**Kick-off memo: bench vacuum pump**

Laboratories and small coating shops need an oil-sealed rotary vane vacuum pump with its own electric motor. It will rough out chambers and back high-vacuum pumps, often all day. We plan 3,000 a year for the middle of the market. Cost matters, but not at the expense of vacuum or service life.

**Performance**
- Swept volume of at least 8 m³/h on a 50 Hz supply.
- Ultimate pressure of 0.005 mbar or lower on dry gas.
- It must also pump water vapour without filling its oil with water. In that mode 0.05 mbar is enough.
- When it stops or loses power, neither oil nor air may run back into the vacuum line.

**Connections**
- Inlet ISO-KF DN 16 and exhaust ISO-KF DN 25, both facing up.
- The exhaust feeds a hose or mist filter open to the room. A clogged filter can raise the pressure to 0.4 bar above the room. Nothing may leak or break then.
- Supply is 380 V, three phases, through a 16 A five-pin IEC 60309 socket. The customer's motor protection switch adjusts from 1 to 1.6 A.
- The pump must turn the right way on a socket with the usual phase order.

**Size and place**
- At most 520 mm long, 165 mm wide and 250 mm high, without cable and plug.
- At most 25 kg, so that two people can lift it onto a bench easily.
- Continuous duty in rooms from 12 to 40 °C.
- Gases are air, inert gas and water vapour. Corrosive gas is excluded.

**Service**
- The oil level must be readable while the pump runs.
- The motor must come off without draining the oil.
- The oil space must open without removing the motor.

Choice of processes and suppliers is open. Please come back with a layout, the reasons for it, and an honest verdict on each target.

# The design

**1. Turn the targets into loads**

A four-pole motor runs at about 1,410 rpm under load, so 8 m³/h needs 95 cm³ a turn. Reaching 0.005 mbar against room air means a pressure ratio of about 200,000. Ideal gas work peaks near 100 W (1 bar × 9.4 m³/h ÷ e), or 135 W against the 1.4 bar of a clogged filter. I choose 0.37 kW, or 2.5 N m, to leave power for friction and cold oil.

**2. Put pump and motor in one line**

A belt would allow a slower pump, but the 138 mm motor beside a 120 mm pump is 258 mm wide. The limit is 165 mm. Direct drive through a jaw coupling gives 457 mm of length and no belt to service.

**3. Share the compression between two stages**

A single stage would hold the whole ratio across one oil-sealed gap, with air-laden oil beside the vacuum. Two stages leave the first with only a small pressure difference near the ultimate pressure.

- Both have 60 mm bores and 49.94 mm rotors, set 5 mm off centre.
- A pocket has a section of about 7.0 cm². Two pockets × 80 mm give 111 cm³ a turn; the 20 mm second stage gives 28 cm³.
- At high inlet pressure the second stage can't take all the gas, so two reeds relieve the first. A third serves the final discharge.

**4. Make two rotors**

A one-piece rotor can't pass its 50 mm drum through the 26 mm bush seat between the stages. Splitting that plate would add a leak path. Each rotor therefore has its own journals, and a tang on the first drives a closed socket in the second.

At worst the first rotor carries 0.1 N/mm² × 80 × 50 = 400 N. The bush nearer the drum takes about 215 N of that. On the 12 × 22 mm that bears, this is 0.8 MPa, which suits bronze on nitrided 42CrMo4.

**5. Set the sealing gap at assembly**

The rotor must pass the top of its bore at 0.03 mm. Dowels with 0.05 mm of slip can't locate that. Each stator is set on a 0.05 mm feeler while the journal lies at the bottom of its 0.04 mm play, then screwed down. Centring the journal leaves 0.03 mm.

**6. Keep the vanes on the bore**

Discharge pressure on half a second-stage vane tip is 0.1 N/mm² × 4 × 20 = 8 N. Centrifugal force alone is under 3 N. The spring between the two vanes adds about 10 N. The vanes are phenolic laminate, 7.9 mm thick in 8 mm slots, with a 10 mm stroke.

**7. Feed oil at every pressure, and stop it at rest**

Oil drawn in by vacuum through a plain hole would fail at high inlet pressure. A small vane pump on the second rotor's nose feeds the passage between the stages instead, at an estimated 0.1 l/min.

When it stops, a sprung PTFE poppet shuts the feed. Its 2.8 N spring exceeds the 1.4 N from 1.5 bar on a 3.5 mm seat. Lip seals hold oil out at the outer bushes. The reeds lie in a 5 mm deep trough that retains oil over their seats.

**8. Admit air for wet work**

A side knob admits air through a check valve and a 1.5 mm jet into the second stage during compression. The discharge reed can then open before vapour condenses. Two turns of the M10 × 1 spindle give 2 mm of lift, and a stop screw keeps it captive.

**9. Let one housing join oil, gas and cooling air**

The central housing carries the stack and oil case in front, the ports on top and the coupling behind. One M8 bridge clamps both ports.

A 96 mm fan on the motor shaft draws air through 7 mm vents and sends it over the oil-wetted wall. The air leaves through a channel in the base towards the case fins. Blades run 5 mm behind the vents' outer face.

**10. Separate the oil joint from the motor joint**

Four M5 × 100 screws hold the oil case from the motor side. Their sleeves bear on the housing, and the motor flange slides off over their heads. The flange has four M6 screws of its own.

**11. Cross two phases**

The vanes turn anticlockwise seen from the oil case, while a motor wired straight turns clockwise. L2 and L3 are therefore crossed in the terminal box. The earth core has the most slack at both ends, so it parts last.

**12. Match processes to 3,000 a year**

- **Oil case and base:** pressure die-cast A380. Thin fins and ribs repay the tools, and need draft and even walls.
- **Housing, motor flange, port clamp:** gravity die-cast A356, then milled. Thick sections around ducts need sound metal.
- **Plates and stators:** sand-cast iron, with stock for milling, grinding and honing.
- **Rotors:** turned, slotted, nitrided and ground, with reliefs beside the drums.
- **Vanes:** milled laminate. **Bushes, ports, poppets, ballast spindle, hubs:** turned; the hubs are also milled and broached. **Springs:** coiled. **Spider, seat pad:** moulded and die-cut rubber.
- **Reeds:** blanked from hard strip. **Cover, baffle, guard, pump lid:** laser cut, bent where needed.
- **Fan, knob, oil plugs:** injection-moulded PA6-GF30.

**Bought parts**

Motor (IEC 71 B14, with manually reset protector), lip seals, O-rings, sight glass, strainer, centring ring, feet, key, pins, sleeves, fasteners, gland, cable, plug and hot-surface label.

**Assembly**

1. Screw feet and housing to the base; fit dowels, O-rings and baffle.
2. Build the stack on the bench: bushes and seals, rotors with vanes, stators set on the feeler, poppets, end plate, oil pump, reeds and cover.
3. Screw the stack to the housing and press in the shaft seal from the coupling bay.
4. Fit strainer, ports, clamp, ballast valve, pump-side hub and spider.
5. Fit the oil case, sleeves and long screws.
6. Fit flange, guard, fan and hub to the motor, then mount it.
7. Fit sight glass, oil plugs and hot-surface label. Wire plug and motor, then close both.
8. Test earth and insulation, fill with oil, check rotation and run warm.

**Check against the brief**

| Target | Verdict |
|---|---|
| 8 m³/h swept | Met: 111 cm³ × 1,410 rpm = 9.4 m³/h |
| 0.005 mbar; 0.05 mbar in vapour mode | To be tested; design aims are 0.002 and 0.02 |
| Water vapour | To be tested, also in a 12 °C room: the stronger cooling holds the oil there to about 12 + 30 = 42 °C, so water condenses more easily; if it stays in the oil, the cooling air must be throttled in cold rooms |
| No oil or air back at stop | To be tested with ballast shut; missed with it open, since air slowly vents the line; a spring-closed valve must shut off the ballast air whenever the motor stops, also when its thermal protector trips |
| Flanges | Met: DN 16 and DN 25, facing up |
| 0.4 bar in the case | To be proof tested; about 590 N on the joint is 150 N a screw |
| Supply and switch | Plug met; motor rated 1.2 A, warm current to be tested |
| Direction | Met by the crossed phases; checked on every pump |
| 520 × 165 × 250 mm | Met: 457 × 146 × 226 mm, knob open, gland and centring ring included |
| 25 kg | Met: 21 kg design mass |
| 12 to 40 °C, continuous | Missed above 20 °C by estimate, and still to be tested, also for a cold start at 12 °C; in a 40 °C room the oil may reach 90 °C, above the design value of 70 °C |
| Gases | Met by material choice for air, inert gas and water vapour |
| Oil level visible | Not shown for hot oil: the window spans 32.5 to 47.5 mm above the shaft and reeds lie at 32 mm, but by estimate 0.65 litre stands near 46 mm cold, and 50 K of warming lifts it 1 to 2 mm; the right fill must be worked out |
| Separate service joints | Met: separate screws for case and motor |
| 3,000 a year, middle price | Processes suit the volume; not costed, so parts and tools must be priced before tools are ordered |
| Service life | Not shown; an endurance run must measure the wear of vanes, bushes and lip seals |

**Trade-offs I accept or must settle**

- The DN 16 inlet passes an estimated 5 l/s near ultimate pressure. In series with the pump, that leaves about 6.2 m³/h at the flange.
- An estimated 250 W at 5 W/K heats the oil 50 K: 70 °C in a 20 °C room, but 90 °C at 40 °C. Fan and fins must shed 250 W ÷ 30 K = 8.3 W/K, to be proved by a warm run; this may cost noise and length. Even with oil at 70 °C the case can burn a hand, so a hot-surface label sits beside the sight glass.
- A clogged exhaust filter uses up the second-stage vane spring's margin, so vacuum may suffer: 0.14 N/mm² × 4 × 20 = 11 N meets about 10 N of spring and under 3 N of centrifugal force. This stays open until a stiffer spring has been worked out and tried at 0.4 bar.
- The base channel's six ribs leave 6 to 7 mm gaps, about 70 mm from the blades. Four ribs would leave 9 to 10 mm, for which ISO 13857 asks for 80 mm; under 8 mm, 20 mm is enough. The two extra ribs take some cooling air.
- The cable leaves sideways and needs about 50 mm beside the gland.
- The last of the oil drains only when the motor end is lifted.
- The plug must be pulled before service. If that is forgotten after a trip, a thermal protector that resets itself could restart the fan under someone's hands. This motor's protector stays open until someone presses the red button on the terminal box, which may cost more.

The model that follows doesn't yet contain four changes called for above: the spring-closed ballast valve, the stronger cooling, the stiffer second-stage vane spring and the right oil fill. All hold up its release: the valve keeps your vacuum line tight, the cooling lets the pump run all day in a warm room, the spring is to hold the vacuum behind a clogged filter, and the fill is to keep the level of hot oil in sight. What opens the valve has still to be worked out, since a coil on the motor's terminals would stay live after the protector trips.

design.py (build123d, millimetres) builds the pieces and their assembly, and ends with product, the parts list, where each made piece names the folder of its shop programs. Its other words: bodies: what moves as one, the first standing still; joins: how the copies of a body hold; joints: a tree, each at 0 in the pose drawn; holds_by: the pair that keeps a setting, or hand, or load; stops: copies that meet at the end of a range; followers: pushed along until they touch; springs: their two ends; order: each copy with the way it comes from, and how far; show: about six seconds of the product at work; pushed: stays until it is moved on; limbs: a latch, tab or flap that bends as part of its piece; yearly: how many are made in a year; spec: the ratings, loads, sizes and flows of such a product; harnesses: wires and cables with their ends, holds and runs, cut to length; fills: oil, gas, sand, potting or vacuum in a vessel, not drawn; tolerances: datums, sizes and fits that matter, by piece. Part 1 of 3:

FILE: design.py
"""Two-stage oil-sealed rotary vane vacuum pump: 10 m3/h at 1500 rpm, 0.37 kW."""
from math import cos, radians, sin, sqrt, tan

from build123d import *


# The shaft lies along x. Pairs are (y, z) from the shaft; x = 0 is the housing's front face.
AXIS_Z, WIDTH, TOP, BOTTOM = 105, 120, 95, -80
CORNERS = [(y, z) for y in (-53.5, 53.5) for z in (-60, 84)]
PITCH = {4: 0.7, 5: 0.8, 6: 1, 8: 1.25, 10: 1, 12: 1.75, 20: 1.5, 48: 2}
CLEAR, COUNTERBORE = {4: 4.5, 5: 5.5, 6: 6.6, 8: 9}, {4: (7.5, 7), 6: (11, 6.5)}
M4_DEEP, M6_DEEP, M8_DEEP, DUCT_PLUG_DEEP, REED_TAP = 10, 14, 18, 14, 7  # blind threads
WASHER_T, LOCK_T = 1.6, 0.5  # ISO 7089, and DIN 137 pressed flat
RUN, PRESS, SLOT_PLAY = 0.04, 0.04, 0.1  # journals' play, bushes' interference, play of vanes and tang
BUSH_CLOSURE, BUSH_BAND = 0.03, 0.007  # a bush's bore closes as it is pressed in; bore and outside are turned to this, plus or minus
DOWEL_D, DOWEL_SLIP, DOWEL_HOLE, LEAD_IN = 5, 5.05, 9, 1  # dowels are tight in the housing and slip into their mates

# Oil case
CASE_L, CASE_FLANGE, CASE_FRONT, CASE_STOCK = 180, 10, 4, 0.6
FINS, FIN_PITCH, FIRST_FIN, FIN_T, FIN_DRAFT, PARTING = 11, 14, -25, 4, 0.55, -10
TANK_W, TANK_TOP, TANK_BOTTOM, TANK_R, TANK_WALL = 98, 86, -73, 12, 3.5
MOUTH_W, MOUTH_H, MOUTH_R, MOUTH_Z = TANK_W - 2 * TANK_WALL - 1, TANK_TOP - TANK_BOTTOM - 2 * TANK_WALL, TANK_R - 3, (TANK_TOP + TANK_BOTTOM) / 2
WELL_W, WELL_RIB_Y, WELL_RIB_TOP, RIB_T = 49, 27, 90, 3
FILLER_X, FILLER_Z, SIGHT, DRAIN = -158, 84, (38, 40), (0, -54)
PLUG_THREAD, PLUG_TAP, PLUG_DEPTH, PLUG_SEAT_D, RING_SEAT = 20, 12.2, 14.5, 25.4, 1.5  # M20 x 1.5 with O-ring 20 x 2
FLANGE_POCKETS = [((0, 89.5), (47, 89.5), 4.5), ((47, 89.5), (47, 84.5), 3.5), ((53, 76), (53, -51), 6), ((49, -68.5), (54, -68.5), 4.5), ((0, -75), (54, -75), 3.5)]  # one side
CASE_RING_OUT, CASE_GROOVE_W = 2, 3  # O-ring 150 x 2 round the mouth, in the housing; the case closes on metal
SLEEVE_D, SLEEVE_L, SLEEVE_HOLE = 8, 20, 9  # the case screws bear on the housing, and the motor slides off over their heads
LABEL, LABEL_R, LABEL_T, LABEL_AT = [(-25, 0), (25, 0), (0, 43.3)], 3, 0.3, (-20, 20)  # hot-surface sign beside the sight glass

# Central housing
HOUSING_L, HOUSING_STOCK, PORT_X, PORT_Y = 70, 1.5, 24, 38
FRONT_WALL, BLOCK_L, MIST_ROOM_L = 21, 42, 37
BAY = [(30, -90), (30, -50), (53, -50), (53, 64), (38, 64), (38, 88)]  # half of the coupling bay, which opens into the base
BAY_RIBS, BAY_RIB_W = [((y, -70), (y, -25)) for y in (-15, 0, 15)], 5  # give the oil's heat to the fan's air
BLOCK = [(57, 3), (19.5, 3), (12, 14), (12, 50), (-27, 50), (-27, -2), (-57, -2), (-57, 92), (57, 92)]  # holds the ducts
MIST_ROOM = [(-42, 56), (21, 56), (21, 79), (9, 79), (9, 68), (-20, 68), (-20, 79), (-42, 79)]
DUCT_D, DUCT_Y, INLET_FLOOR, EXHAUST_FLOOR, INLET_DUCT_L = 22, 37, 10, 70, 34  # the risers stand clear of the case screws
SOCKET_D, SOCKET_L, SOCKET_RING_D = 28, 6, 33.4  # port socket with O-ring 28 x 2
SHAFT_SEAL, STAGE_SEAL, SEAL_L = (15, 24), (22, 32), 7  # DIN 3760: shaft and seat
SEAL_X, PASSAGE_D, OIL_ROOM = 13, 20, (25, 10)  # the shaft seal is changed from the coupling bay
OIL_WAY, OIL_WAY_W, OIL_WAY_DEEP = [(0, -64), (0, 58)], 5, 2  # floods the seal and the first bush, and drains the mist room
INLET_GROOVE, BALLAST_RECESS = (22, 27.4), (9.4, 1.1)  # for O-rings 22 x 2 and 6 x 1.5
KNOB_X, BALLAST_LIFT, COLLAR_L = 29, 2, 2.5
SEAT_Y, SPINDLE_TAP_Y, SPINDLE_BORE_Y, SPINDLE_BORE, SPINDLE_THREAD = -37, -43.5, -53, 16, 10  # ballast valve, M10 x 1
STOP_D, STOP_L = 4, 10  # the spindle's collar meets this screw when the valve is open
STOP_Y = SEAT_Y - COLLAR_L - BALLAST_LIFT - STOP_D / 2
AIR_HOLE, AIR_HOLE_D = (-39.5, 9.5), 3  # ballast air comes from the coupling bay
KEY_HOLE_D = 6  # to the set screws of the coupling
BAFFLE_SCREWS = [(-14, 74), (-2, 74)]
BASE_SCREWS = [(x, y) for x in (14, 58) for y in (-40, 40)]

# Fan guard and motor flange; the motor face is IEC 71 B14 (FT 85), shaft 14 x 30
GUARD_T, GUARD_W, GUARD_EYE, VENT_D, VENT_RINGS = 1, 118.5, 42, 7, ((26, 16), (35, 22))  # ISO 13857: the blades run 5 behind the vents
FLANGE_L, FLANGE_T, FLANGE_R, FLANGE_LOW, FLANGE_STOCK, EAR_W, EAR_H = 17, 7, 67, BOTTOM + 1, 1, 22, 28
SPIGOT_D, MOTOR_PCD, MOTOR_SHAFT_L, SHAFT_END_D, COUNTERSINK_D = 70, 85, 30, 14, 13.5
FLANGE_SCREWS, FLANGE_DOWELS = [(y, z) for y in (-49, 49) for z in (-71, 73)], [(-43.5, 89), (43.5, -57)]
MOTOR_SCREWS = [(p.position.X, p.position.Y) for p in PolarLocations(MOTOR_PCD / 2, 4, 45)]
FLANGE_X = HOUSING_L + GUARD_T
MOTOR_X = FLANGE_X + FLANGE_L

# Base
BASE_FRONT, BASE_REAR, BASE_W, BASE_TOP, BASE_WALL = -92, 167, 136, 20, 3
FOOT_D, FOOT_H, PAD_Z = 30, 7, AXIS_Z + BOTTOM
FEET = [(x, y * (BASE_W / 2 - 16)) for x in (BASE_FRONT + 16, BASE_REAR - 16) for y in (-1, 1)]
CHANNEL_W, CHANNEL_X = 56, (-70, -15, 66)  # mouth, foot of the ramp and rear end
GRID_RIBS, GRID_RIB = 6, (20, 2.5)  # keep fingers out of the channel

# Pumping stack: 110 and 28 cm3 a turn
BORE_D, OFFSET, ROTOR_D, FIRST_L, SECOND_L, PLATE_T, MIDDLE_T = 60, 5, 49.94, 80, 20, 21, 25
STACK_W, STACK_TOP, STACK_BOTTOM, IRON_STOCK = 80, 37, -43, 2
STACK, DRIVE_PLATE = (STACK_W, STACK_TOP, STACK_BOTTOM), (84, 54, -60)
MOUNT_SCREWS, DOWELS = [(-28, -52), (28, -52), (-16, 46), (16, 46)], [(-34, -6), (34, -6)]
# Each stator is set on a 0.05 feeler over its rotor, and then screwed to the plate behind it; the plates centre on the journals
STACK_SCREWS = [(y, z) for z in (-35, 29) for y in (-30, 30)]
FIRST_SCREWS, SECOND_SCREWS = [*STACK_SCREWS[:3], (9, 31)], [(-33, -23), (33, -23)]
INLET, INLET_D, INLET_POCKET = (26.5, 18), 20, 32
FIRST_OUT, SECOND_IN, TRANSFER_D, FIRST_POCKET, SECOND_POCKET = (-18, 22), (20, 20), 10, 8, 6
CROSS_Z, CROSS_THREAD = 17.5, 12
BALLAST, BALLAST_D, CHECK_BORE, CHECK_DEEP, CHECK_LIFT = (-33, 13), 4, 6.5, 12, 1
JET, JET_D, JET_MOUTH = (-31, 13), 1.5, (-24, 13)
OUTLET_Y, OUTLET_D, OUTLET_DEEP, REED_SEAT, REED_SCREW_Y, REED_W, REED_T = -10, 6, 12, 32, 18, 12, 0.2
TROUGH_Y, TROUGH_END, TROUGH_R = (-19, 24), 13, 8  # keeps the reeds under oil at any level, and lines up their tails
FIRST_STATIONS, SECOND_STATIONS, FIRST_REEDS, SECOND_REEDS = (-20, 20), (0,), (-26, -2), (-2,)  # places of springs and reeds
BUSH_D, JOURNAL_D, LONG_BUSH, SHORT_BUSH, BUSH_SUNK, END_PLAY, RELIEF = 26, 22, 13, 9, 0.5, 0.06, (0.3, 1.6)
OIL_GROOVE_W, OIL_GROOVE_TO, OIL_GROOVE_ANGLE = 3, 11.8, 40  # along each bush, just before its loaded side
VANE_T, VANE_H, VANE_TIP_R, VANE_GROWTH, SPRING_HOLE, SPRING_DEEP, PIN_L = 8, 22, 10, 0.001, 4.8, 6, 26
TANG_D, TANG_T, TANG_L, TANG_SLOT_L, SHAFT_SHOULDER, KEY_W, KEY_L, KEY_DEEP, CENTRE_DEEP = 12, 6, 4, 17, 28, 5, 14, 3, 2.5
SEAL_SEAT = SEAL_L + 0.5
POOL_X = (SHORT_BUSH - LONG_BUSH) / 2  # the gap between the two middle bushes
FIRST_X = -PLATE_T - FIRST_L / 2
MIDDLE_X = FIRST_X - FIRST_L / 2 - MIDDLE_T / 2
SECOND_X = MIDDLE_X - MIDDLE_T / 2 - SECOND_L / 2
END_X = SECOND_X - SECOND_L / 2 - PLATE_T / 2
STACK_END = END_X - PLATE_T / 2
REEDS_X = [FIRST_X + s for s in FIRST_REEDS] + [SECOND_X + s for s in SECOND_REEDS]
POSE = 225

# Oil pump on the second rotor's nose, 0.09 cm3 a turn; its valve shuts the oil off when the shaft stops
PUMP_D, PUMP_OFFSET, PUMP_L, OIL_VANE_T, OIL_VANE_L, OIL_VANE_R = 22.7, 0.33, 4, 6, 22.6, 6
OIL_VALVE, OIL_SEAT_D, OIL_OUT, OIL_OUT_D, OIL_DUCT_W, OIL_DUCT_DEEP = (-21.5, 25.5), 3.5, (-20, 24), 2, 4, 3
OIL_DUCTS = [((11, 2.5), (33, 2.5)), ((-11, 2.5), OIL_VALVE)]  # from the sump, and to the valve
LID, LID_Z, LID_T = (56, 53, 10), 6.5, 2.4
LID_SCREWS = [(p.position.X, p.position.Y) for p in PolarLocations(25, 3, 90)]

# Sheet pieces in the case
SHEET_T, COVER_ANGLE, COVER_BEND_Y, COVER_FOOT, COVER_ROOF, COVER_END = 1.5, 8, 9, 14.5, 25, 7
BAFFLE_FROM, BAFFLE_TO, BAFFLE_Z, BAFFLE_WING, BAFFLE_R = -43, 6, (55.5, 80), 14, 8

# Jaw coupling and fan
HUB_D, HUB_L, JAW_L, JAW_BORE, JAW_ANGLE, SPIDER_GAP, KEYWAY_TO = 32, 18, 11, 18, 36, 12, 9.3
SET_ANGLE = 135  # from the keyway to the set screw
FAN_D, FAN_HUB_L, FAN_T, CUP_D, CUP_L, BLADES, BLADE_L, BLADE_H = 96, 12, 2.5, 38, 29, 12, 22, 16.5

# Ports: (outside, recess, tube, height over the housing)
KF16, KF25 = (30, 17.2, 20, 24), (40, 26.2, 28, 20)  # ISO-KF DN 16 and DN 25
COLLAR_D, COLLAR_H, NECK_D, NECK_H = 36, 3.5, 28, 9.5
PORT_BORE, THROAT_D, STRAINER_D, STRAINER_L, STRAINER_T = 22, 16, 19.5, 40, 0.5
CLAMP_W, CLAMP_L, CLAMP_END, CLAMP_RIDGE, CLAMP_SEAT, CLAMP_SEAT_D = 43, 92, 6.5, 12, 9.5, 20
CLAMP_GAP, CLAMP_STOCK, FORK_R, FORK_RELIEF = 0.15, 0.8, 18.5, (10, 0.5, 70)  # relief: width, depth and half of its angle

# Knob and plugs
KNOB_D, KNOB_H, KNOB_WALL, KNOB_RIM, PLUG_D, PLUG_H, PLUG_STEM = 54, 10, 2.5, 24.5, 28, 11, 9
SPINDLE_HEAD, SLOT_W, SLOT_DEEP = (19, 3), 1.5, 1.5
KNURL_D, KNOB_BORE = 17, 16.96  # the knurl's crests stand 0.2 higher and bite into the knob
RUBBER_T, RUBBER_SEAT, PAD_D = 1.5, 1.2, 6  # the valve's pad


# Features that many pieces share


def rear(x):
    """A face that looks toward the motor; its sketch axes are y and z."""
    return Plane.YZ.offset(x)


def bore(start, way, d, depth, mode=Mode.SUBTRACT):
    with Locations(Plane(origin=start, z_dir=way)):
        Cylinder(d / 2, depth, align=(Align.CENTER, Align.CENTER, Align.MIN), mode=mode)


def holes(x, spots, d, depth):
    """Holes along the shaft, from x to x + depth."""
    for y, z in spots:
        bore((x, y, z), (depth, 0, 0), d, abs(depth))


def tapped(start, way, d, depth):
    """A thread, with its core drilled two pitches further."""
    bore(start, way, d, depth)
    bore(start, way, core_drill(d), depth + 2 * PITCH[d])


def counterbored(x, spots, d, depth):
    """For socket screws, from x to x + depth."""
    head, sunk = COUNTERBORE[d]
    holes(x, spots, CLEAR[d], depth)
    holes(x, spots, head, sunk if depth > 0 else -sunk)


def lead_in(start, way, d):
    """A 30 degree chamfer, over which a seal enters its bore."""
    with Locations(Plane(origin=start, z_dir=way)):
        Cone(d / 2 + 2 * LEAD_IN * tan(radians(30)), d / 2, 2 * LEAD_IN, mode=Mode.SUBTRACT)


def groove(x, ends, width, depth):
    """A round-ended groove in a face, from x to x + depth."""
    with BuildSketch(rear(x)) as path:
        SlotArc(Edge.make_line(*ends), width)
    extrude(path.sketch, depth, dir=(1, 0, 0), mode=Mode.SUBTRACT)


def core_drill(d):
    return round(d - PITCH[d] + 0.01, 1)


def outline(points, radius=0):
    with BuildSketch() as sketch:
        with BuildLine():
            Polyline(*points, close=True)
        make_face()
        if radius:
            fillet(sketch.vertices(), radius)
    face = sketch.face()
    return face if face.normal_at().Z > 0 else -face


def turned(points):
    """A solid about z from (radius, z) points."""
    with BuildPart() as body:
        with BuildSketch(Plane.XZ):
            add(outline(points))
        revolve(axis=Axis.Z)
    return body.part


def waisted(width, top, bottom, waist, radius, draft):
    """A section that is widest on its parting line."""
    lean = tan(radians(draft))
    half = [(width / 2 - lean * (waist - bottom), bottom), (width / 2, waist), (width / 2 - lean * (top - waist), top)]
    with BuildSketch() as sketch:
        add(outline(half + [(-y, z) for y, z in reversed(half)]))
        fillet([v for v in sketch.vertices() if abs(v.Y - waist) > 1], radius)
    return sketch.sketch


def block(x0, x1, y0, y1, z0, z1, mode=Mode.ADD):
    with Locations((x0, y0, z0)):
        Box(x1 - x0, y1 - y0, z1 - z0, align=Align.MIN, mode=mode)


# Oil case


def fin(thickness):
    with BuildPart() as plate:
        with BuildSketch(Plane.XY.offset(PARTING)) as root:
            Rectangle(thickness, WIDTH + 1)
        extrude(root.sketch, TOP - PARTING, taper=FIN_DRAFT)
        extrude(root.sketch, BOTTOM - PARTING, taper=FIN_DRAFT)
        tips = [e for e in plate.edges().filter_by(Axis.X) if abs(e.center().Z - PARTING) > 1]
        fillet(tips, 2.5)
    return plate.part


def tank_mouth(grow=0):
    with BuildSketch() as mouth:
        with Locations((0, MOUTH_Z)):
            RectangleRounded(MOUTH_W + 2 * grow, MOUTH_H + 2 * grow, MOUTH_R + grow)
    return mouth.sketch


def case_body():
    """The outside of the casting, with stock on the joint face."""
    well_end = FIRST_FIN - (FINS - 3) * FIN_PITCH
    with BuildPart() as body:
        with Locations(*[(FIRST_FIN - k * FIN_PITCH, 0) for k in range(FINS)]):
            add(fin(FIN_T))
        with BuildSketch(Plane.XY.offset(TANK_TOP - 8)):
            with Locations((FILLER_X, 0)):
                Rectangle(2 * FIN_PITCH, WELL_W - 1)
        extrude(amount=20, taper=-2, mode=Mode.SUBTRACT)
        add(fin(2 * CASE_FLANGE + 1))
        with Locations((-CASE_L, 0)):
            add(fin(2 * CASE_FRONT + 1))
        extrude(rear(-CASE_FLANGE + 2) * waisted(TANK_W, TANK_TOP, TANK_BOTTOM, PARTING, TANK_R, 0.6), CASE_FLANGE - CASE_L, taper=1)
        block(-CASE_L, 0, -WIDTH / 2, WIDTH / 2, PARTING - RIB_T / 2, PARTING + RIB_T / 2)
        with BuildSketch(Plane.XY.offset(TANK_TOP - 6)):
            with Locations(*[((well_end - CASE_L) / 2, y) for y in (-WELL_RIB_Y, WELL_RIB_Y)]):
                Rectangle(CASE_L + well_end, RIB_T)
        extrude(amount=WELL_RIB_TOP - TANK_TOP + 6, taper=2)
        with BuildSketch(Plane.XY.offset(FILLER_Z - 2)):
            with Locations((FILLER_X, 0)):
                Circle(PLUG_D / 2 + 2)
        extrude(amount=2, taper=5)
        with BuildSketch(Plane.XY.offset(PARTING)):  # pad behind the sight glass
            with Locations((-CASE_L + 8, SIGHT[0])):
                Rectangle(14, 26)
        extrude(amount=SIGHT[1] + 13 - PARTING, taper=0.6)
        block(-CASE_L, CASE_STOCK, -WIDTH, WIDTH, 2 * BOTTOM, 2 * TOP, Mode.INTERSECT)
    return body.part


def case_room():
    """The oil room, with bosses for the three M20 threads"""
    inner = CASE_FRONT - CASE_L
    with BuildPart() as room:
        extrude(rear(CASE_STOCK) * tank_mouth(), inner - CASE_STOCK, taper=1)
        with BuildSketch(rear(inner)):
            with Locations(SIGHT, DRAIN):
                Circle(15)
        extrude(amount=PLUG_STEM - CASE_FRONT, taper=10, mode=Mode.SUBTRACT)
        with BuildSketch(rear(inner)):
            with Locations((0, FILLER_Z - 2)):
                RectangleRounded(30, 13, 3)
        extrude(amount=FILLER_X + 14 - inner, taper=1.5, mode=Mode.SUBTRACT)
    return room.part


def flange_pockets():
    """They keep the joint flange to the wall's thickness"""
    with BuildPart() as pockets:
        with BuildSketch(rear(CASE_STOCK)):
            for a, b, width in FLANGE_POCKETS:
                SlotArc(Edge.make_line(a, b), width)
            mirror(about=Plane.YZ)
        extrude(amount=-6.5, taper=4)
    return pockets.part


def make_oil_case():
    with BuildPart() as case:
        add(case_body())
        add([case_room(), flange_pockets()], mode=Mode.SUBTRACT)
        split(bisect_by=rear(0), keep=Keep.BOTTOM)
        holes(0, CORNERS, 5, -CASE_FLANGE - 2)
        for start, way in (((-CASE_L, *SIGHT), (1, 0, 0)), ((-CASE_L, *DRAIN), (1, 0, 0)), ((FILLER_X, 0, FILLER_Z), (0, 0, -1))):
            bore(start, way, PLUG_SEAT_D, RING_SEAT)
            bore(start, way, PLUG_THREAD, PLUG_TAP)
            bore(start, way, core_drill(PLUG_THREAD), PLUG_DEPTH)
    return case.part


# Housing, flange, base, port clamp


def housing_body():
    """The outside of the casting, with stock on its four machined faces."""
    with BuildPart() as body:
        with BuildSketch(rear(-HOUSING_STOCK)):
            with Locations((0, (TOP + BOTTOM) / 2)):
                RectangleRounded(WIDTH + 1, TOP - BOTTOM + 5, 2.5)
        extrude(amount=HOUSING_L + 2 * HOUSING_STOCK, taper=1)
    return body.part


def housing_bay():
    end = HOUSING_L + HOUSING_STOCK
    with BuildPart() as bay:
        extrude(rear(end) * outline(BAY + [(-y, z) for y, z in reversed(BAY)], 4), FRONT_WALL - end, taper=2)
        extrude(rear(FRONT_WALL) * outline(BLOCK, 4), BLOCK_L - FRONT_WALL, taper=2, mode=Mode.SUBTRACT)
        with BuildSketch(rear(FRONT_WALL)):
            for ends in BAY_RIBS:
                SlotArc(Edge.make_line(*ends), BAY_RIB_W)
        extrude(amount=BLOCK_L - FRONT_WALL, taper=2, mode=Mode.SUBTRACT)
        fillet(bay.edges().group_by(Axis.X)[0], 2)
    return bay.part


def mist_room():
    with BuildPart() as room:
        extrude(rear(-HOUSING_STOCK) * outline(MIST_ROOM, 4), MIST_ROOM_L + HOUSING_STOCK, taper=2)
        fillet(room.edges().group_by(Axis.X)[-1], 2)
    return room.part


def make_housing():
    down, inward = (0, 0, -1), (0, 1, 0)
    with BuildPart() as housing:
        add(housing_body())
        add([housing_bay(), mist_room()], mode=Mode.SUBTRACT)
        block(0, HOUSING_L, -WIDTH, WIDTH, BOTTOM, TOP, Mode.INTERSECT)
        holes(0, CORNERS, CLEAR[5], HOUSING_L)
        # Motor side
        holes(HOUSING_L, FLANGE_DOWELS, DOWEL_D, -DOWEL_HOLE)
        for spot in FLANGE_SCREWS:
            tapped((HOUSING_L, *spot), (-1, 0, 0), 6, M6_DEEP)
        holes(SEAL_X, [(0, 0)], SHAFT_SEAL[1], FRONT_WALL - SEAL_X)
        lead_in((FRONT_WALL, 0, 0), (-1, 0, 0), SHAFT_SEAL[1])
        bore((SHAFT_SHOULDER + HUB_L / 2, WIDTH / 2, 0), (0, -1, 0), KEY_HOLE_D, 10)
        # Seat of the stack and the case
        holes(0, [(0, 0)], PASSAGE_D, SEAL_X)
        holes(0, [(0, 0)], *OIL_ROOM)
        holes(0, DOWELS, DOWEL_D, DOWEL_HOLE)
        for spots, d, depth in ((MOUNT_SCREWS, 6, M6_DEEP), (BAFFLE_SCREWS, 4, M4_DEEP)):
            for spot in spots:
                tapped((0, *spot), (1, 0, 0), d, depth)
        groove(0, OIL_WAY, OIL_WAY_W, OIL_WAY_DEEP)
        with BuildSketch(rear(0)):
            add(tank_mouth(CASE_RING_OUT + CASE_GROOVE_W / 2))
            add(tank_mouth(CASE_RING_OUT - CASE_GROOVE_W / 2), mode=Mode.SUBTRACT)
            with Locations(INLET):
                Circle(INLET_GROOVE[1] / 2)
                Circle(INLET_GROOVE[0] / 2, mode=Mode.SUBTRACT)
        extrude(amount=RING_SEAT, mode=Mode.SUBTRACT)
        holes(0, [BALLAST], *BALLAST_RECESS)
        # Inlet and exhaust
        holes(0, [INLET], INLET_D, INLET_DUCT_L)
        for way, floor in ((1, INLET_FLOOR), (-1, EXHAUST_FLOOR)):
            for y, d, depth in ((DUCT_Y, DUCT_D, TOP - floor), (PORT_Y, SOCKET_D, SOCKET_L), (PORT_Y, SOCKET_RING_D, RING_SEAT)):
                bore((PORT_X, way * y, TOP), down, d, depth)
        tapped((PORT_X, 0, TOP), down, 8, M8_DEEP)
        # Gas ballast valve
        side = (KNOB_X, -WIDTH / 2 - 1, BALLAST[1])
        for d, y in ((SPINDLE_BORE, SPINDLE_BORE_Y), (SPINDLE_THREAD, SPINDLE_TAP_Y), (core_drill(SPINDLE_THREAD), SEAT_Y), (BALLAST_D, BALLAST[0])):
            bore(side, inward, d, y - side[1])
        lead_in((KNOB_X, -WIDTH / 2, BALLAST[1]), inward, SPINDLE_BORE)
        holes(0, [BALLAST], BALLAST_D, KNOB_X + 3)
        holes(BLOCK_L, [AIR_HOLE], AIR_HOLE_D, KNOB_X - BLOCK_L)
        holes(BLOCK_L, [(STOP_Y, BALLAST[1])], STOP_D, KNOB_X - BLOCK_L)
        for x, y in BASE_SCREWS:
            tapped((x, y, BOTTOM), (0, 0, 1), 6, M6_DEEP)
    return housing.part


GUARD_HOLES = [([(p.position.X, p.position.Y) for ring in VENT_RINGS for p in PolarLocations(*ring)], VENT_D),
               (CORNERS, SLEEVE_HOLE), (FLANGE_SCREWS, CLEAR[6]), (FLANGE_DOWELS, CLEAR[5]), ([(0, 0)], GUARD_EYE)]


def make_fan_guard():
    """Shuts the coupling bay; the fan draws its air through the vents"""
    with BuildPart() as guard:
        with BuildSketch():
            with Locations((0, (TOP + FLANGE_LOW) / 2)):
                RectangleRounded(GUARD_W, TOP - FLANGE_LOW, 2)
            for spots, d in GUARD_HOLES:
                with Locations(*spots):
                    Circle(d / 2, mode=Mode.SUBTRACT)
        extrude(amount=GUARD_T)
    return guard.part


def flange_casting():
    """Four ears stand the plate off the housing; cooling air comes in between them."""
    end = FLANGE_L + FLANGE_STOCK
    a, b, c = WIDTH / 2 - EAR_W, FLANGE_LOW + EAR_H, TOP - EAR_H
    half = [(a, FLANGE_LOW - 20), (a, b), (WIDTH, b), (WIDTH, c), (a, c), (a, TOP + 20)]
    with BuildPart() as flange:
        with BuildSketch(rear(end)) as plate:
            with Locations((0, (TOP + FLANGE_LOW) / 2)):
                Rectangle(WIDTH, TOP - FLANGE_LOW)
            Circle(FLANGE_R)
            fillet(plate.vertices(), 3)
        extrude(amount=-FLANGE_L - 2 * FLANGE_STOCK, taper=2)
        with BuildPart(mode=Mode.SUBTRACT) as gap:
            extrude(rear(-FLANGE_STOCK) * outline(half + [(-y, z) for y, z in reversed(half)], 4), end - FLANGE_T, taper=2)
            fillet(gap.edges().group_by(Axis.X)[-1], 2)
    return flange.part


def make_motor_flange():
    with BuildPart() as flange:
        add(flange_casting())
        block(0, FLANGE_L, -WIDTH, WIDTH, 2 * BOTTOM, 2 * TOP, Mode.INTERSECT)
        holes(0, [(0, 0)], SPIGOT_D, FLANGE_L)
        holes(0, CORNERS, SLEEVE_HOLE, FLANGE_L)
        holes(0, FLANGE_SCREWS, CLEAR[6], FLANGE_L)
        holes(0, FLANGE_DOWELS, DOWEL_SLIP, DOWEL_HOLE)
        with Locations(Plane(origin=(FLANGE_L - FLANGE_T, 0, 0), x_dir=(0, 1, 0), z_dir=(-1, 0, 0))):
            with Locations(*MOTOR_SCREWS):
                CounterSinkHole(CLEAR[6] / 2, COUNTERSINK_D / 2, FLANGE_T, 90)
    return flange.part


def air_channel(grow=0):
    """Leads the fan's air under the housing, and up between the fins of the case"""
    (mouth, knee, end), floor = CHANNEL_X, FOOT_H + BASE_WALL - grow
    with BuildPart() as channel:
        with BuildSketch(Plane.XY.offset(floor)):
            with Locations(((mouth + end) / 2, 0)):
                RectangleRounded(end - mouth + 2 * grow, CHANNEL_W + 2 * grow, 2 + grow)
        extrude(amount=PAD_Z, taper=-3)
        split(bisect_by=Plane(origin=(knee, 0, floor), z_dir=(BASE_TOP - FOOT_H - BASE_WALL, 0, knee - mouth)), keep=Keep.TOP)
    return channel.part


def base_body():
    length, middle = BASE_REAR - BASE_FRONT, (BASE_REAR + BASE_FRONT) / 2
    with BuildPart() as body:
        with BuildSketch(Plane.XY.offset(FOOT_H)):
            with Locations((middle, 0)):
                RectangleRounded(length, BASE_W, 16)
        extrude(amount=BASE_TOP - FOOT_H, taper=3)
        fillet(body.edges().group_by(Axis.Z)[-1], 3)
        with BuildSketch(Plane.XY.offset(BASE_TOP)):
            with Locations((HOUSING_L / 2 + 1, 0)):
                RectangleRounded(HOUSING_L, WIDTH + 2, 3)
        extrude(amount=PAD_Z - BASE_TOP, taper=8)
        with BuildSketch(Plane.XZ.offset(-WIDTH / 2), Plane.XZ.offset(WIDTH / 2 - 4)):
            add(outline([(-62, BASE_TOP - 1), (145, BASE_TOP - 1), (145, BASE_TOP + 0.5), (MOTOR_X, PAD_Z - 1), (-12, PAD_Z - 1), (-62, BASE_TOP + 0.5)]))
        extrude(amount=4)
        add(air_channel(), mode=Mode.SUBTRACT)
        with BuildSketch(Plane.XY.offset(FOOT_H + BASE_WALL)):
            with GridLocations(0, (CHANNEL_W + GRID_RIB[1]) / (GRID_RIBS + 1), 1, GRID_RIBS):
                SlotOverall(*GRID_RIB)
        extrude(amount=BASE_TOP - FOOT_H - BASE_WALL, taper=2)
    return body.part


def base_room():
    """The ribbed underside"""
    length, middle = BASE_REAR - BASE_FRONT, (BASE_REAR + BASE_FRONT) / 2
    ceiling, pad_ceiling = BASE_TOP - BASE_WALL, PAD_Z - BASE_WALL - 1
    with BuildPart() as room:
        with BuildSketch(Plane.XY.offset(FOOT_H)):
            with Locations((middle, 0)):
                RectangleRounded(length - 2 * BASE_WALL, BASE_W - 2 * BASE_WALL, 13)
        extrude(amount=ceiling - FOOT_H, taper=3)
        fillet(room.edges().group_by(Axis.Z)[-1], 1.5)
        with BuildSketch(Plane.XY.offset(ceiling)):
            with Locations((HOUSING_L / 2 + 1, 0)):
                RectangleRounded(HOUSING_L - 8, WIDTH - 8, 3)
        extrude(amount=pad_ceiling - ceiling, taper=8)
        fillet(room.edges().group_by(Axis.Z)[-1], 0.8)
        with BuildSketch(Plane.XY.offset(ceiling)):
            with Locations(*FEET):
                Circle(7.5)
        extrude(amount=FOOT_H - ceiling, taper=3, mode=Mode.SUBTRACT)
        with BuildSketch(Plane.XY.offset(pad_ceiling)):
            with Locations(*[(middle, way * (CHANNEL_W + BASE_WALL) / 2) for way in (-1, 1)]):
                Rectangle(length, 4)
        extrude(amount=FOOT_H + 1 - pad_ceiling, taper=3, mode=Mode.SUBTRACT)
        with BuildSketch(Plane.XY.offset(pad_ceiling)):
            with Locations(*[(x, 0) for x, y in FEET[::2]]):
                Rectangle(4, BASE_W)
        extrude(amount=FOOT_H + 1 - pad_ceiling, taper=3, mode=Mode.SUBTRACT)
        add(air_channel(BASE_WALL), mode=Mode.SUBTRACT)
    return room.part


def make_base():
    with BuildPart() as base:
        add(base_body())
        add(base_room(), mode=Mode.SUBTRACT)
        for spots, d in ((FEET, 8), (BASE_SCREWS, CLEAR[6])):
            for x, y in spots:
                bore((x, y, 0), (0, 0, 1), d, PAD_Z)
    return base.part


def forks(radius):
    with BuildSketch() as slots:
        with Locations((0, PORT_Y + 10), (0, -PORT_Y - 10)):
            SlotCenterToCenter(20, 2 * radius, rotation=90)
    return slots.sketch


def clamp_casting():
    half = CLAMP_L / 2
    with BuildPart() as clamp:
        with BuildSketch(Plane.XY.offset(-CLAMP_STOCK)):
            RectangleRounded(CLAMP_W, CLAMP_L, 2)
        extrude(amount=CLAMP_RIDGE + CLAMP_STOCK, taper=2)
        roof = [(-half, -CLAMP_STOCK), (half, -CLAMP_STOCK), (half, CLAMP_END), (0, CLAMP_RIDGE), (-half, CLAMP_END)]
        extrude(Plane.YZ * outline(roof), CLAMP_W, both=True, mode=Mode.INTERSECT)
        extrude(Plane.XY.offset(-CLAMP_STOCK) * forks(NECK_D / 2 + 0.2), CLAMP_RIDGE + CLAMP_STOCK, taper=-2, mode=Mode.SUBTRACT)
    return clamp.part


def make_port_clamp():
    """A solid bridge. At 8 N m its middle lands on the housing, and each fork presses a collar on its axis with 1.5 kN."""
    width, deep, angle = FORK_RELIEF
    with BuildPart() as clamp:
        add(clamp_casting())
        split(bisect_by=Plane.XY.offset(CLAMP_GAP))
        extrude(forks(FORK_R), COLLAR_H, mode=Mode.SUBTRACT)
        with BuildSketch():
            SlotArc(Edge.make_circle(NECK_D / 2, Plane((0, -PORT_Y, 0)), 90 - angle, 90 + angle), width)
            mirror(about=Plane.XZ)
        extrude(amount=COLLAR_H + deep, mode=Mode.SUBTRACT)
        bore((0, 0, 0), (0, 0, 1), CLEAR[8], CLAMP_RIDGE)
        bore((0, 0, CLAMP_SEAT), (0, 0, 1), CLAMP_SEAT_D, CLAMP_RIDGE)
    return clamp.part


# Pumping stack: each piece is centred on x = 0


def stack_section(size=STACK):
    return waisted(*size, -OFFSET, 5, 1)


def stack_piece(length, size=STACK):
    with BuildPart() as piece:
        extrude(rear(0) * stack_section(size), length / 2, both=True)
    return piece.part


def seal_seat(x, way):
    """Its lip seal keeps the sump's oil out of the stage."""
    holes(x, [(0, 0)], STAGE_SEAL[1], way * SEAL_SEAT)
    lead_in((x, 0, 0), (way, 0, 0), STAGE_SEAL[1])


def trough(floor, end):
    with BuildSketch(Plane.XY.offset(floor)) as plan:
        with Locations((end, TROUGH_Y[0])):
            RectangleRounded(FIRST_L, TROUGH_Y[1] - TROUGH_Y[0], TROUGH_R, align=(Align.MAX, Align.MIN))
    extrude(plan.sketch, STACK_TOP - floor, mode=Mode.SUBTRACT)


def make_drive_plate():
    """Carries the whole stack, which comes off the housing in one piece."""
    face = PLATE_T / 2
    with BuildPart() as piece:
        add(stack_piece(PLATE_T, DRIVE_PLATE))
        for spots, d in (([(0, 0)], BUSH_D), ([INLET], INLET_D), ([BALLAST], BALLAST_D), (MOUNT_SCREWS, CLEAR[6])):
            holes(-face, spots, d, PLATE_T)
        seal_seat(-face, 1)
        counterbored(face, FIRST_SCREWS, 6, -PLATE_T)
        holes(face, DOWELS, DOWEL_SLIP, -DOWEL_HOLE)
    return piece.part


FIRST_OUT_DEEP, SECOND_IN_DEEP = [MIDDLE_T / 2 + way * POOL_X + 3 for way in (-1, 1)]


def make_middle_plate():
    """A plugged cross hole leads the gas on. The oil loses its air there, and a pool of it feeds both bushes and the first stage."""
    face, mouth = MIDDLE_T / 2, (POOL_X, STACK_W / 2, CROSS_Z)
    with BuildPart() as piece:
        add(stack_piece(MIDDLE_T))
        trough(REED_SEAT - 1, MIDDLE_T)
        holes(-face, [(0, 0)], BUSH_D, MIDDLE_T)
        holes(-face, STACK_SCREWS, CLEAR[6], MIDDLE_T)
        for spot in SECOND_SCREWS:
            tapped((-face, *spot), (1, 0, 0), 4, M4_DEEP)
        holes(face, [FIRST_OUT], TRANSFER_D, -FIRST_OUT_DEEP)
        holes(-face, [SECOND_IN], TRANSFER_D, SECOND_IN_DEEP)
        bore(mouth, (0, -1, 0), core_drill(CROSS_THREAD), STACK_W / 2 - FIRST_OUT[0])
        bore(mouth, (0, -1, 0), CROSS_THREAD, DUCT_PLUG_DEEP)
        holes(-face, [OIL_OUT], OIL_OUT_D + 1, MIDDLE_T - FIRST_OUT_DEEP)
        holes(face, [BALLAST], CHECK_BORE, -CHECK_DEEP)
        holes(-face, [JET], JET_D, MIDDLE_T - CHECK_DEEP)
        groove(-face, (JET, JET_MOUTH), 2 * JET_D, JET_D)
    return piece.part


def make_end_plate():
    """The oil pump's chamber and ducts lie in its front face."""
    face = PLATE_T / 2
    with BuildPart() as piece:
        add(stack_piece(PLATE_T))
        holes(face, [(0, 0)], BUSH_D, PUMP_L - PLATE_T)
        seal_seat(face, -1)
        counterbored(-face, STACK_SCREWS, 6, PLATE_T)
        holes(-face, [(0, -PUMP_OFFSET)], PUMP_D, PUMP_L)
        for ends in OIL_DUCTS:
            groove(-face, ends, OIL_DUCT_W, OIL_DUCT_DEEP)
        holes(-face, [OIL_VALVE], OIL_SEAT_D, PLATE_T)
        for spot in LID_SCREWS:
            tapped((-face, *spot), (1, 0, 0), 4, M4_DEEP)
    return piece.part


def stator(length, reeds, trough_end):
    with BuildPart() as piece:
        add(stack_piece(length))
        holes(-length / 2, [(0, -OFFSET)], BORE_D, length)
        trough(REED_SEAT, trough_end)
        for x in reeds:
            bore((x, OUTLET_Y, REED_SEAT), (0, 0, -1), OUTLET_D, OUTLET_DEEP)
            tapped((x, REED_SCREW_Y, REED_SEAT), (0, 0, -1), 4, REED_TAP)
    return piece.part


def make_first_stator():
    face = FIRST_L / 2
    with BuildPart() as piece:
        add(stator(FIRST_L, FIRST_REEDS, TROUGH_END))
        holes(face, [INLET], INLET_D, -INLET_POCKET)
        holes(-face, [FIRST_OUT], TRANSFER_D, FIRST_POCKET)
        holes(-face, [BALLAST], BALLAST_D, FIRST_L)
        for spots, way in ((FIRST_SCREWS, -1), (STACK_SCREWS, 1)):
            for spot in spots:
                tapped((-way * face, *spot), (way, 0, 0), 6, M6_DEEP)
    return piece.part


def make_second_stator():
    face = SECOND_L / 2
    with BuildPart() as piece:
        add(stator(SECOND_L, SECOND_REEDS, SECOND_L))
        holes(face, [SECOND_IN], TRANSFER_D, -SECOND_POCKET)
        holes(-face, STACK_SCREWS, CLEAR[6], SECOND_L)
        counterbored(-face, SECOND_SCREWS, 4, SECOND_L)
        holes(-face, [OIL_VALVE], CHECK_BORE, CHECK_DEEP)
        holes(-face, [OIL_OUT], OIL_OUT_D, SECOND_L)
    return piece.part


def bush_profile(length):
    """Free sizes, before it is pressed in."""
    out, inside = (BUSH_D + PRESS) / 2, (JOURNAL_D + BUSH_CLOSURE) / 2
    return [(inside, 0), (out - 0.3, 0), (out, 1), (out, length), (inside, length)]


def bush(length):
    with BuildPart() as piece:
        add(turned(bush_profile(length)))
        block(0, OIL_GROOVE_TO, -OIL_GROOVE_W / 2, OIL_GROOVE_W / 2, 0, length, Mode.SUBTRACT)
    return piece.part


def make_long_bush():
    return bush(LONG_BUSH)


def make_short_bush():
    return bush(SHORT_BUSH)


# Rotors turn about their own z, which points to the motor
ROTOR_R, JOURNAL_R, SEAL_R, END_R = ROTOR_D / 2, (JOURNAL_D - RUN) / 2, SHAFT_SEAL[0] / 2, SHAFT_END_D / 2 - 0.01
FIRST_FACE, SECOND_FACE, ROTOR_GAP = (FIRST_L - END_PLAY) / 2, (SECOND_L - END_PLAY) / 2, 0.5
TANG_ROOT, STUB_END = MIDDLE_X + POOL_X + ROTOR_GAP / 2 - FIRST_X, MIDDLE_X + POOL_X - ROTOR_GAP / 2 - SECOND_X
JOURNAL_END, LAND_END = 1.5 - FIRST_X, SHAFT_SHOULDER - FIRST_X
SHAFT_END, TANG_END, KEY_Z = LAND_END + HUB_L, TANG_ROOT - TANG_L, LAND_END + HUB_L / 2
FIRST_ROTOR = [(0, TANG_END), (TANG_D / 2 - 0.5, TANG_END), (TANG_D / 2, TANG_END + 0.5), (TANG_D / 2, TANG_ROOT), (JOURNAL_R - 0.5, TANG_ROOT), (JOURNAL_R, TANG_ROOT + 0.5),
               (JOURNAL_R, -FIRST_FACE), (ROTOR_R, -FIRST_FACE), (ROTOR_R, FIRST_FACE), (JOURNAL_R, FIRST_FACE), (JOURNAL_R, JOURNAL_END - 2), (JOURNAL_R - 1, JOURNAL_END),
               (SEAL_R, JOURNAL_END), (SEAL_R, LAND_END - 1.5), (END_R, LAND_END), (END_R, SHAFT_END - 0.5), (END_R - 0.5, SHAFT_END), (0, SHAFT_END)]
NOSE_END, NOSE_SLOT = STACK_END + 0.05 - SECOND_X, STACK_END + PUMP_L - SECOND_X
SECOND_ROTOR = [(0, NOSE_END), (JOURNAL_R - 0.3, NOSE_END), (JOURNAL_R, NOSE_END + 0.3), (JOURNAL_R, -SECOND_FACE), (ROTOR_R, -SECOND_FACE),
                (ROTOR_R, SECOND_FACE), (JOURNAL_R, SECOND_FACE), (JOURNAL_R, STUB_END - 0.5), (JOURNAL_R - 0.5, STUB_END), (0, STUB_END)]


def ring(inside, outside, low, high):
    return turned([(inside, low), (outside, low), (outside, high), (inside, high)])


def slotted_rotor(profile, length):
    """With a grinding relief beside each face of the drum."""
    face = (length - END_PLAY) / 2
    with BuildPart() as blank:
        add(turned(profile))
        add([ring(JOURNAL_R - RELIEF[0], ROTOR_R, way * face, way * (face + RELIEF[1])) for way in (-1, 1)], mode=Mode.SUBTRACT)
        with BuildSketch(Plane.XZ):
            SlotCenterToCenter(length, VANE_T, rotation=90)
        extrude(amount=ROTOR_R + 1, both=True, mode=Mode.SUBTRACT)
    return blank.part


def make_first_rotor():
    with BuildPart() as rotor:
        add(slotted_rotor(FIRST_ROTOR, FIRST_L))
        with BuildSketch(Plane.XZ.offset(KEY_DEEP - SHAFT_END_D / 2)):
            with Locations((0, KEY_Z)):
                SlotOverall(KEY_L, KEY_W, rotation=90)
        extrude(amount=-KEY_W, mode=Mode.SUBTRACT)
        for end, way in ((TANG_END, 1), (SHAFT_END, -1)):
            add(turned([(0, end), (CENTRE_DEEP * tan(radians(30)), end), (0, end + way * CENTRE_DEEP)]), mode=Mode.SUBTRACT)
        flat = (TANG_T - SLOT_PLAY) / 2
        block(-TANG_D, TANG_D, flat, TANG_D, TANG_END, TANG_ROOT, Mode.SUBTRACT)
        block(-TANG_D, TANG_D, -TANG_D, -flat, TANG_END, TANG_ROOT, Mode.SUBTRACT)
    return rotor.part


def make_second_rotor():
    """A closed socket in the stub takes the first rotor's tang, and a slot in the nose takes the oil vane."""
    with BuildPart() as rotor:
        add(slotted_rotor(SECOND_ROTOR, SECOND_L))
        with BuildSketch(Plane.XY.offset(STUB_END)):
            SlotOverall(TANG_SLOT_L, TANG_T, rotation=90)
        extrude(amount=-TANG_L, mode=Mode.SUBTRACT)
        block(-OIL_VANE_T / 2, OIL_VANE_T / 2, -JOURNAL_D, JOURNAL_D, NOSE_END, NOSE_SLOT, Mode.SUBTRACT)
    return rotor.part


def make_oil_vane():
    """One blade right across the chamber, whose wall pushes it to and fro."""
    with BuildPart() as blade:
        with BuildSketch():
            SlotOverall(OIL_VANE_L, 2 * OIL_VANE_R)
            Rectangle(OIL_VANE_L + 1, OIL_VANE_T - SLOT_PLAY, mode=Mode.INTERSECT)
        extrude(amount=PUMP_L - END_PLAY)
    return blade.part


def make_oil_pump_lid():
    with BuildPart() as lid:
        with BuildSketch():
            with Locations((0, LID_Z)):
                RectangleRounded(*LID)
            with Locations(*LID_SCREWS):
                Circle(CLEAR[4] / 2, mode=Mode.SUBTRACT)
        extrude(amount=LID_T)
    return lid.part


def vane_length(stage):
    """Laminate grows more than iron in hot oil."""
    return stage * (1 - VANE_GROWTH) - END_PLAY


def vane(length, stations):
    with BuildPart() as blade:
        Box(vane_length(length), VANE_T - SLOT_PLAY, VANE_H, align=(Align.CENTER, Align.CENTER, Align.MIN))
        with BuildSketch(Plane.YZ):
            with Locations((0, VANE_H - VANE_TIP_R)):
                Circle(VANE_TIP_R)
            Rectangle(2 * VANE_T, VANE_H)
        extrude(amount=length, both=True, mode=Mode.INTERSECT)
        for x in stations:
            bore((x, 0, 0), (0, 0, 1), SPRING_HOLE, SPRING_DEEP)
    return blade.part


def make_first_vane():
    return vane(FIRST_L, FIRST_STATIONS)


def make_second_vane():
    return vane(SECOND_L, SECOND_STATIONS)


def vane_back(angle):
    """From the shaft's axis to the back of a vane whose tip lies on the bore."""
    a = radians(angle)
    return sqrt((BORE_D / 2 - VANE_TIP_R) ** 2 - (OFFSET * sin(a)) ** 2) - OFFSET * cos(a) + VANE_TIP_R - VANE_H


# Coil springs: (wire, outside, active coils, free length, fitted length)
VANE_SPRING = (0.6, 4.5, 18, 37, vane_back(POSE) + vane_back(POSE + 180) + 2 * SPRING_DEEP)
CHECK_SPRING = (0.3, 4.5, 10, 12, CHECK_DEEP - 2)
OIL_SPRING = (0.4, 4.5, 8, 17, CHECK_DEEP - 2)  # 2.8 N: the air's pressure alone can't lift its poppet


def coil(wire, outside, coils, free, fitted):
    return ring(outside / 2 - wire, outside / 2, 0, fitted)


def make_vane_spring():
    return coil(*VANE_SPRING)


def make_check_spring():
    return coil(*CHECK_SPRING)


def make_oil_spring():
    return coil(*OIL_SPRING)


REED_TAIL = TROUGH_Y[1] - 0.1


def make_reed():
    with BuildPart() as reed:
        with BuildSketch():
            with Locations((0, OUTLET_Y)):
                Circle(REED_W / 2)
                Rectangle(REED_W, REED_TAIL - OUTLET_Y, align=(Align.CENTER, Align.MIN))
            with Locations((0, REED_SCREW_Y)):
                Circle(CLEAR[4] / 2, mode=Mode.SUBTRACT)
        extrude(amount=REED_T)
    return reed.part


def bent(foot, angle, leg, start, end):
    """Sheet from start to end along x: a foot on +y, and a leg that rises from y = 0."""
    with BuildPart() as sheet:
        block(start, end, 0, foot, 0, SHEET_T)
        edge = sheet.faces().sort_by(Axis.Y)[0]
        knee = revolve(edge, Axis((0, 0, 2 * SHEET_T), (-1, 0, 0)), angle)
        extrude(knee.faces().filter_by(GeomType.PLANE).filter_by(Axis.X, reverse=True).sort_by(Axis.Y)[0], leg)
    return sheet.part


def make_valve_cover():
    """Clamps the reeds, limits their lift and turns the oil spray aside"""
    with BuildPart() as cover:
        add(bent(COVER_FOOT, COVER_ANGLE, COVER_ROOF, min(REEDS_X) - COVER_END, max(REEDS_X) + COVER_END))
        for x in REEDS_X:
            bore((x, REED_SCREW_Y - COVER_BEND_Y, 0), (0, 0, 1), CLEAR[4], SHEET_T)
    return cover.part


def make_baffle():
    """Covers the mist room, so that the gas must turn round its wing"""
    with BuildPart() as baffle:
        add(bent(BAFFLE_TO - BAFFLE_FROM, 90, BAFFLE_WING, -BAFFLE_Z[1], -BAFFLE_Z[0]))
        fillet(baffle.edges().filter_by(Axis.Z).group_by(Axis.Y)[-1], BAFFLE_R)
        for y, z in BAFFLE_SCREWS:
            bore((-z, BAFFLE_TO - y, 0), (0, 0, 1), CLEAR[4], SHEET_T)
    return baffle.part

# Ports and valves


def port_outside(outside, recess, tube, high):
    """From the spigot to the flange face: rim 3, back at 15 degrees."""
    spigot, foot, back = SOCKET_D / 2 - 0.05, STRAINER_T + 0.1 - SOCKET_L, high - 3 - (outside - tube) / 2 * tan(radians(15))
    step = [(NECK_D / 2, NECK_H), (tube / 2, NECK_H + (NECK_D - tube) / 2)] if tube < NECK_D else []
    return [(spigot - 0.5, foot), (spigot, foot + 0.5), (spigot, 0), (COLLAR_D / 2, 0), (COLLAR_D / 2, COLLAR_H), (NECK_D / 2, COLLAR_H), *step,
            (tube / 2, back), (outside / 2, high - 3), (outside / 2, high)]


FUNNEL = [(PORT_BORE / 2, NECK_H), (THROAT_D / 2, NECK_H + (PORT_BORE - THROAT_D) / 2)]  # the inlet widens where its tube meets the neck


def port(size, throat, funnel=()):
    outside, recess, tube, high = size
    profile = port_outside(*size)
    return turned([(PORT_BORE / 2, profile[0][1]), *profile, (recess / 2, high), (recess / 2, high - 2.5), (throat / 2, high - 2.5), *funnel[::-1]])


def make_inlet_port():
    return port(KF16, THROAT_D, FUNNEL)


def make_exhaust_port():
    return port(KF25, PORT_BORE)


POPPET = [(0, 0), (2.75, 0), (2.75, 2), (1.25, 2), (1.25, CHECK_DEEP - CHECK_LIFT), (0, CHECK_DEEP - CHECK_LIFT)]


def make_check_poppet():
    return turned(POPPET)


def make_seat_pad():
    with BuildPart() as pad:
        Cylinder(PAD_D / 2, RUBBER_T, align=(Align.CENTER, Align.CENTER, Align.MIN))
    return pad.part


SPINDLE_L = KNOB_RIM + KNOB_H
NOSE_R, NECK_R, LAND_R, THREAD_Z, LAND_Z, RING_Z, RING_ROOT = 4.2, 2.75, SPINDLE_BORE / 2 - 0.05, (10, 15), 16.5, (17.5, 19.5), 13.6
KNURL_Z = (KNOB_RIM + 1, SPINDLE_L - SPINDLE_HEAD[1])
SPINDLE = [(0, 0), (NOSE_R, 0), (NOSE_R, THREAD_Z[0] - 1), (SPINDLE_THREAD / 2, THREAD_Z[0]), (SPINDLE_THREAD / 2, LAND_Z), (LAND_R, LAND_Z),
           (LAND_R, KNURL_Z[0]), (KNURL_D / 2, KNURL_Z[0] + 0.5), (KNURL_D / 2, KNURL_Z[1]), (SPINDLE_HEAD[0] / 2, KNURL_Z[1]), (SPINDLE_HEAD[0] / 2, SPINDLE_L), (0, SPINDLE_L)]
SPINDLE_GROOVES = [(NECK_R, COLLAR_L, THREAD_Z[0] - 1), (NOSE_R, THREAD_Z[1], LAND_Z), (RING_ROOT / 2, *RING_Z)]


def make_ballast_spindle():
    """Its collar carries the seat pad, the stop screw stands in its neck, and an O-ring on its land holds the setting"""
    with BuildPart() as spindle:
        add(turned(SPINDLE))
        for r, low, up in SPINDLE_GROOVES:
            add(ring(r, KNURL_D, low, up), mode=Mode.SUBTRACT)
        bore((0, 0, 0), (0, 0, 1), PAD_D, RUBBER_SEAT)
        block(-KNURL_D, KNURL_D, -SLOT_W / 2, SLOT_W / 2, SPINDLE_L - SLOT_DEEP, SPINDLE_L, Mode.SUBTRACT)
    return spindle.part


def ribbed_head(r, high, bevel, ribs, rib_w):
    """Grip ribs run up the side and over the bevel."""
    with BuildPart() as head:
        with BuildSketch():
            with PolarLocations(r - bevel / 2, ribs):
                Rectangle(bevel + 2, rib_w)
        extrude(amount=high, taper=1.5)
        add(turned([(0, 0), (r, 0), (r, 1.5), (r - 1.3, 1.5), (r - 1.5, high - 4.7), (r - bevel - 0.5, high), (0, high)]))
        add(turned([(0, 0), (r - 0.05, 0), (r - 0.25, high - 4), (r - bevel, high), (0, high)]), mode=Mode.INTERSECT)
    return head.part


def knob_room():
    r, roof = KNOB_D / 2 - 1.3 - KNOB_WALL, KNOB_H - KNOB_WALL
    return turned([(11.5, 0), (r, 0), (r - 0.2, roof - 2.5), (r - 4, roof), (11.8, roof)])


def make_ballast_knob():
    with BuildPart() as knob:
        add(ribbed_head(KNOB_D / 2, KNOB_H, 6, 18, 6.5))
        add(knob_room(), mode=Mode.SUBTRACT)
        Hole(KNOB_BORE / 2)
        bore((0, 0, KNOB_H), (0, 0, -1), SPINDLE_HEAD[0] + 1, SPINDLE_HEAD[1])
    return knob.part


def plug_room():
    return turned([(0, -PLUG_STEM), (7.9, -PLUG_STEM), (7.75, PLUG_H - 4.5), (6.5, PLUG_H - 3), (0, PLUG_H - 3)])


def make_oil_plug():
    with BuildPart() as plug:
        add(ribbed_head(PLUG_D / 2, PLUG_H, 4, 16, 2.8))
        bore((0, 0, 0), (0, 0, -1), PLUG_THREAD, PLUG_STEM, Mode.ADD)
        add(plug_room(), mode=Mode.SUBTRACT)
        with BuildSketch(Plane.XY.offset(PLUG_H)):
            SlotOverall(17, 2.5)
        extrude(amount=-SLOT_DEEP, taper=3, mode=Mode.SUBTRACT)
    return plug.part


# Coupling and fan


def sectors(count, angle, start):
    """Wedges that open from the axis."""
    wedge = [(0, 0), *[(HUB_D * cos(radians(a)), HUB_D * sin(radians(a))) for a in (-angle / 2, angle / 2)]]
    return [Rot(0, 0, start + 360 * k / count) * outline(wedge) for k in range(count)]


def radial(angle):
    return Vector(cos(radians(angle)), sin(radians(angle)))


def make_coupling_hub():
    with BuildPart() as hub:
        add(turned([(SHAFT_END_D / 2, 0), (HUB_D / 2, 0), (HUB_D / 2, HUB_L + JAW_L), (JAW_BORE / 2, HUB_L + JAW_L), (JAW_BORE / 2, HUB_L), (SHAFT_END_D / 2, HUB_L)]))
        for gap in sectors(3, 120 - JAW_ANGLE, 0):
            extrude(Pos(0, 0, HUB_L) * gap, JAW_L, mode=Mode.SUBTRACT)
        block(0, KEYWAY_TO, -KEY_W / 2, KEY_W / 2, 0, HUB_L, Mode.SUBTRACT)
        bore((0, 0, HUB_L / 2), radial(SET_ANGLE), 5, HUB_D)
    return hub.part
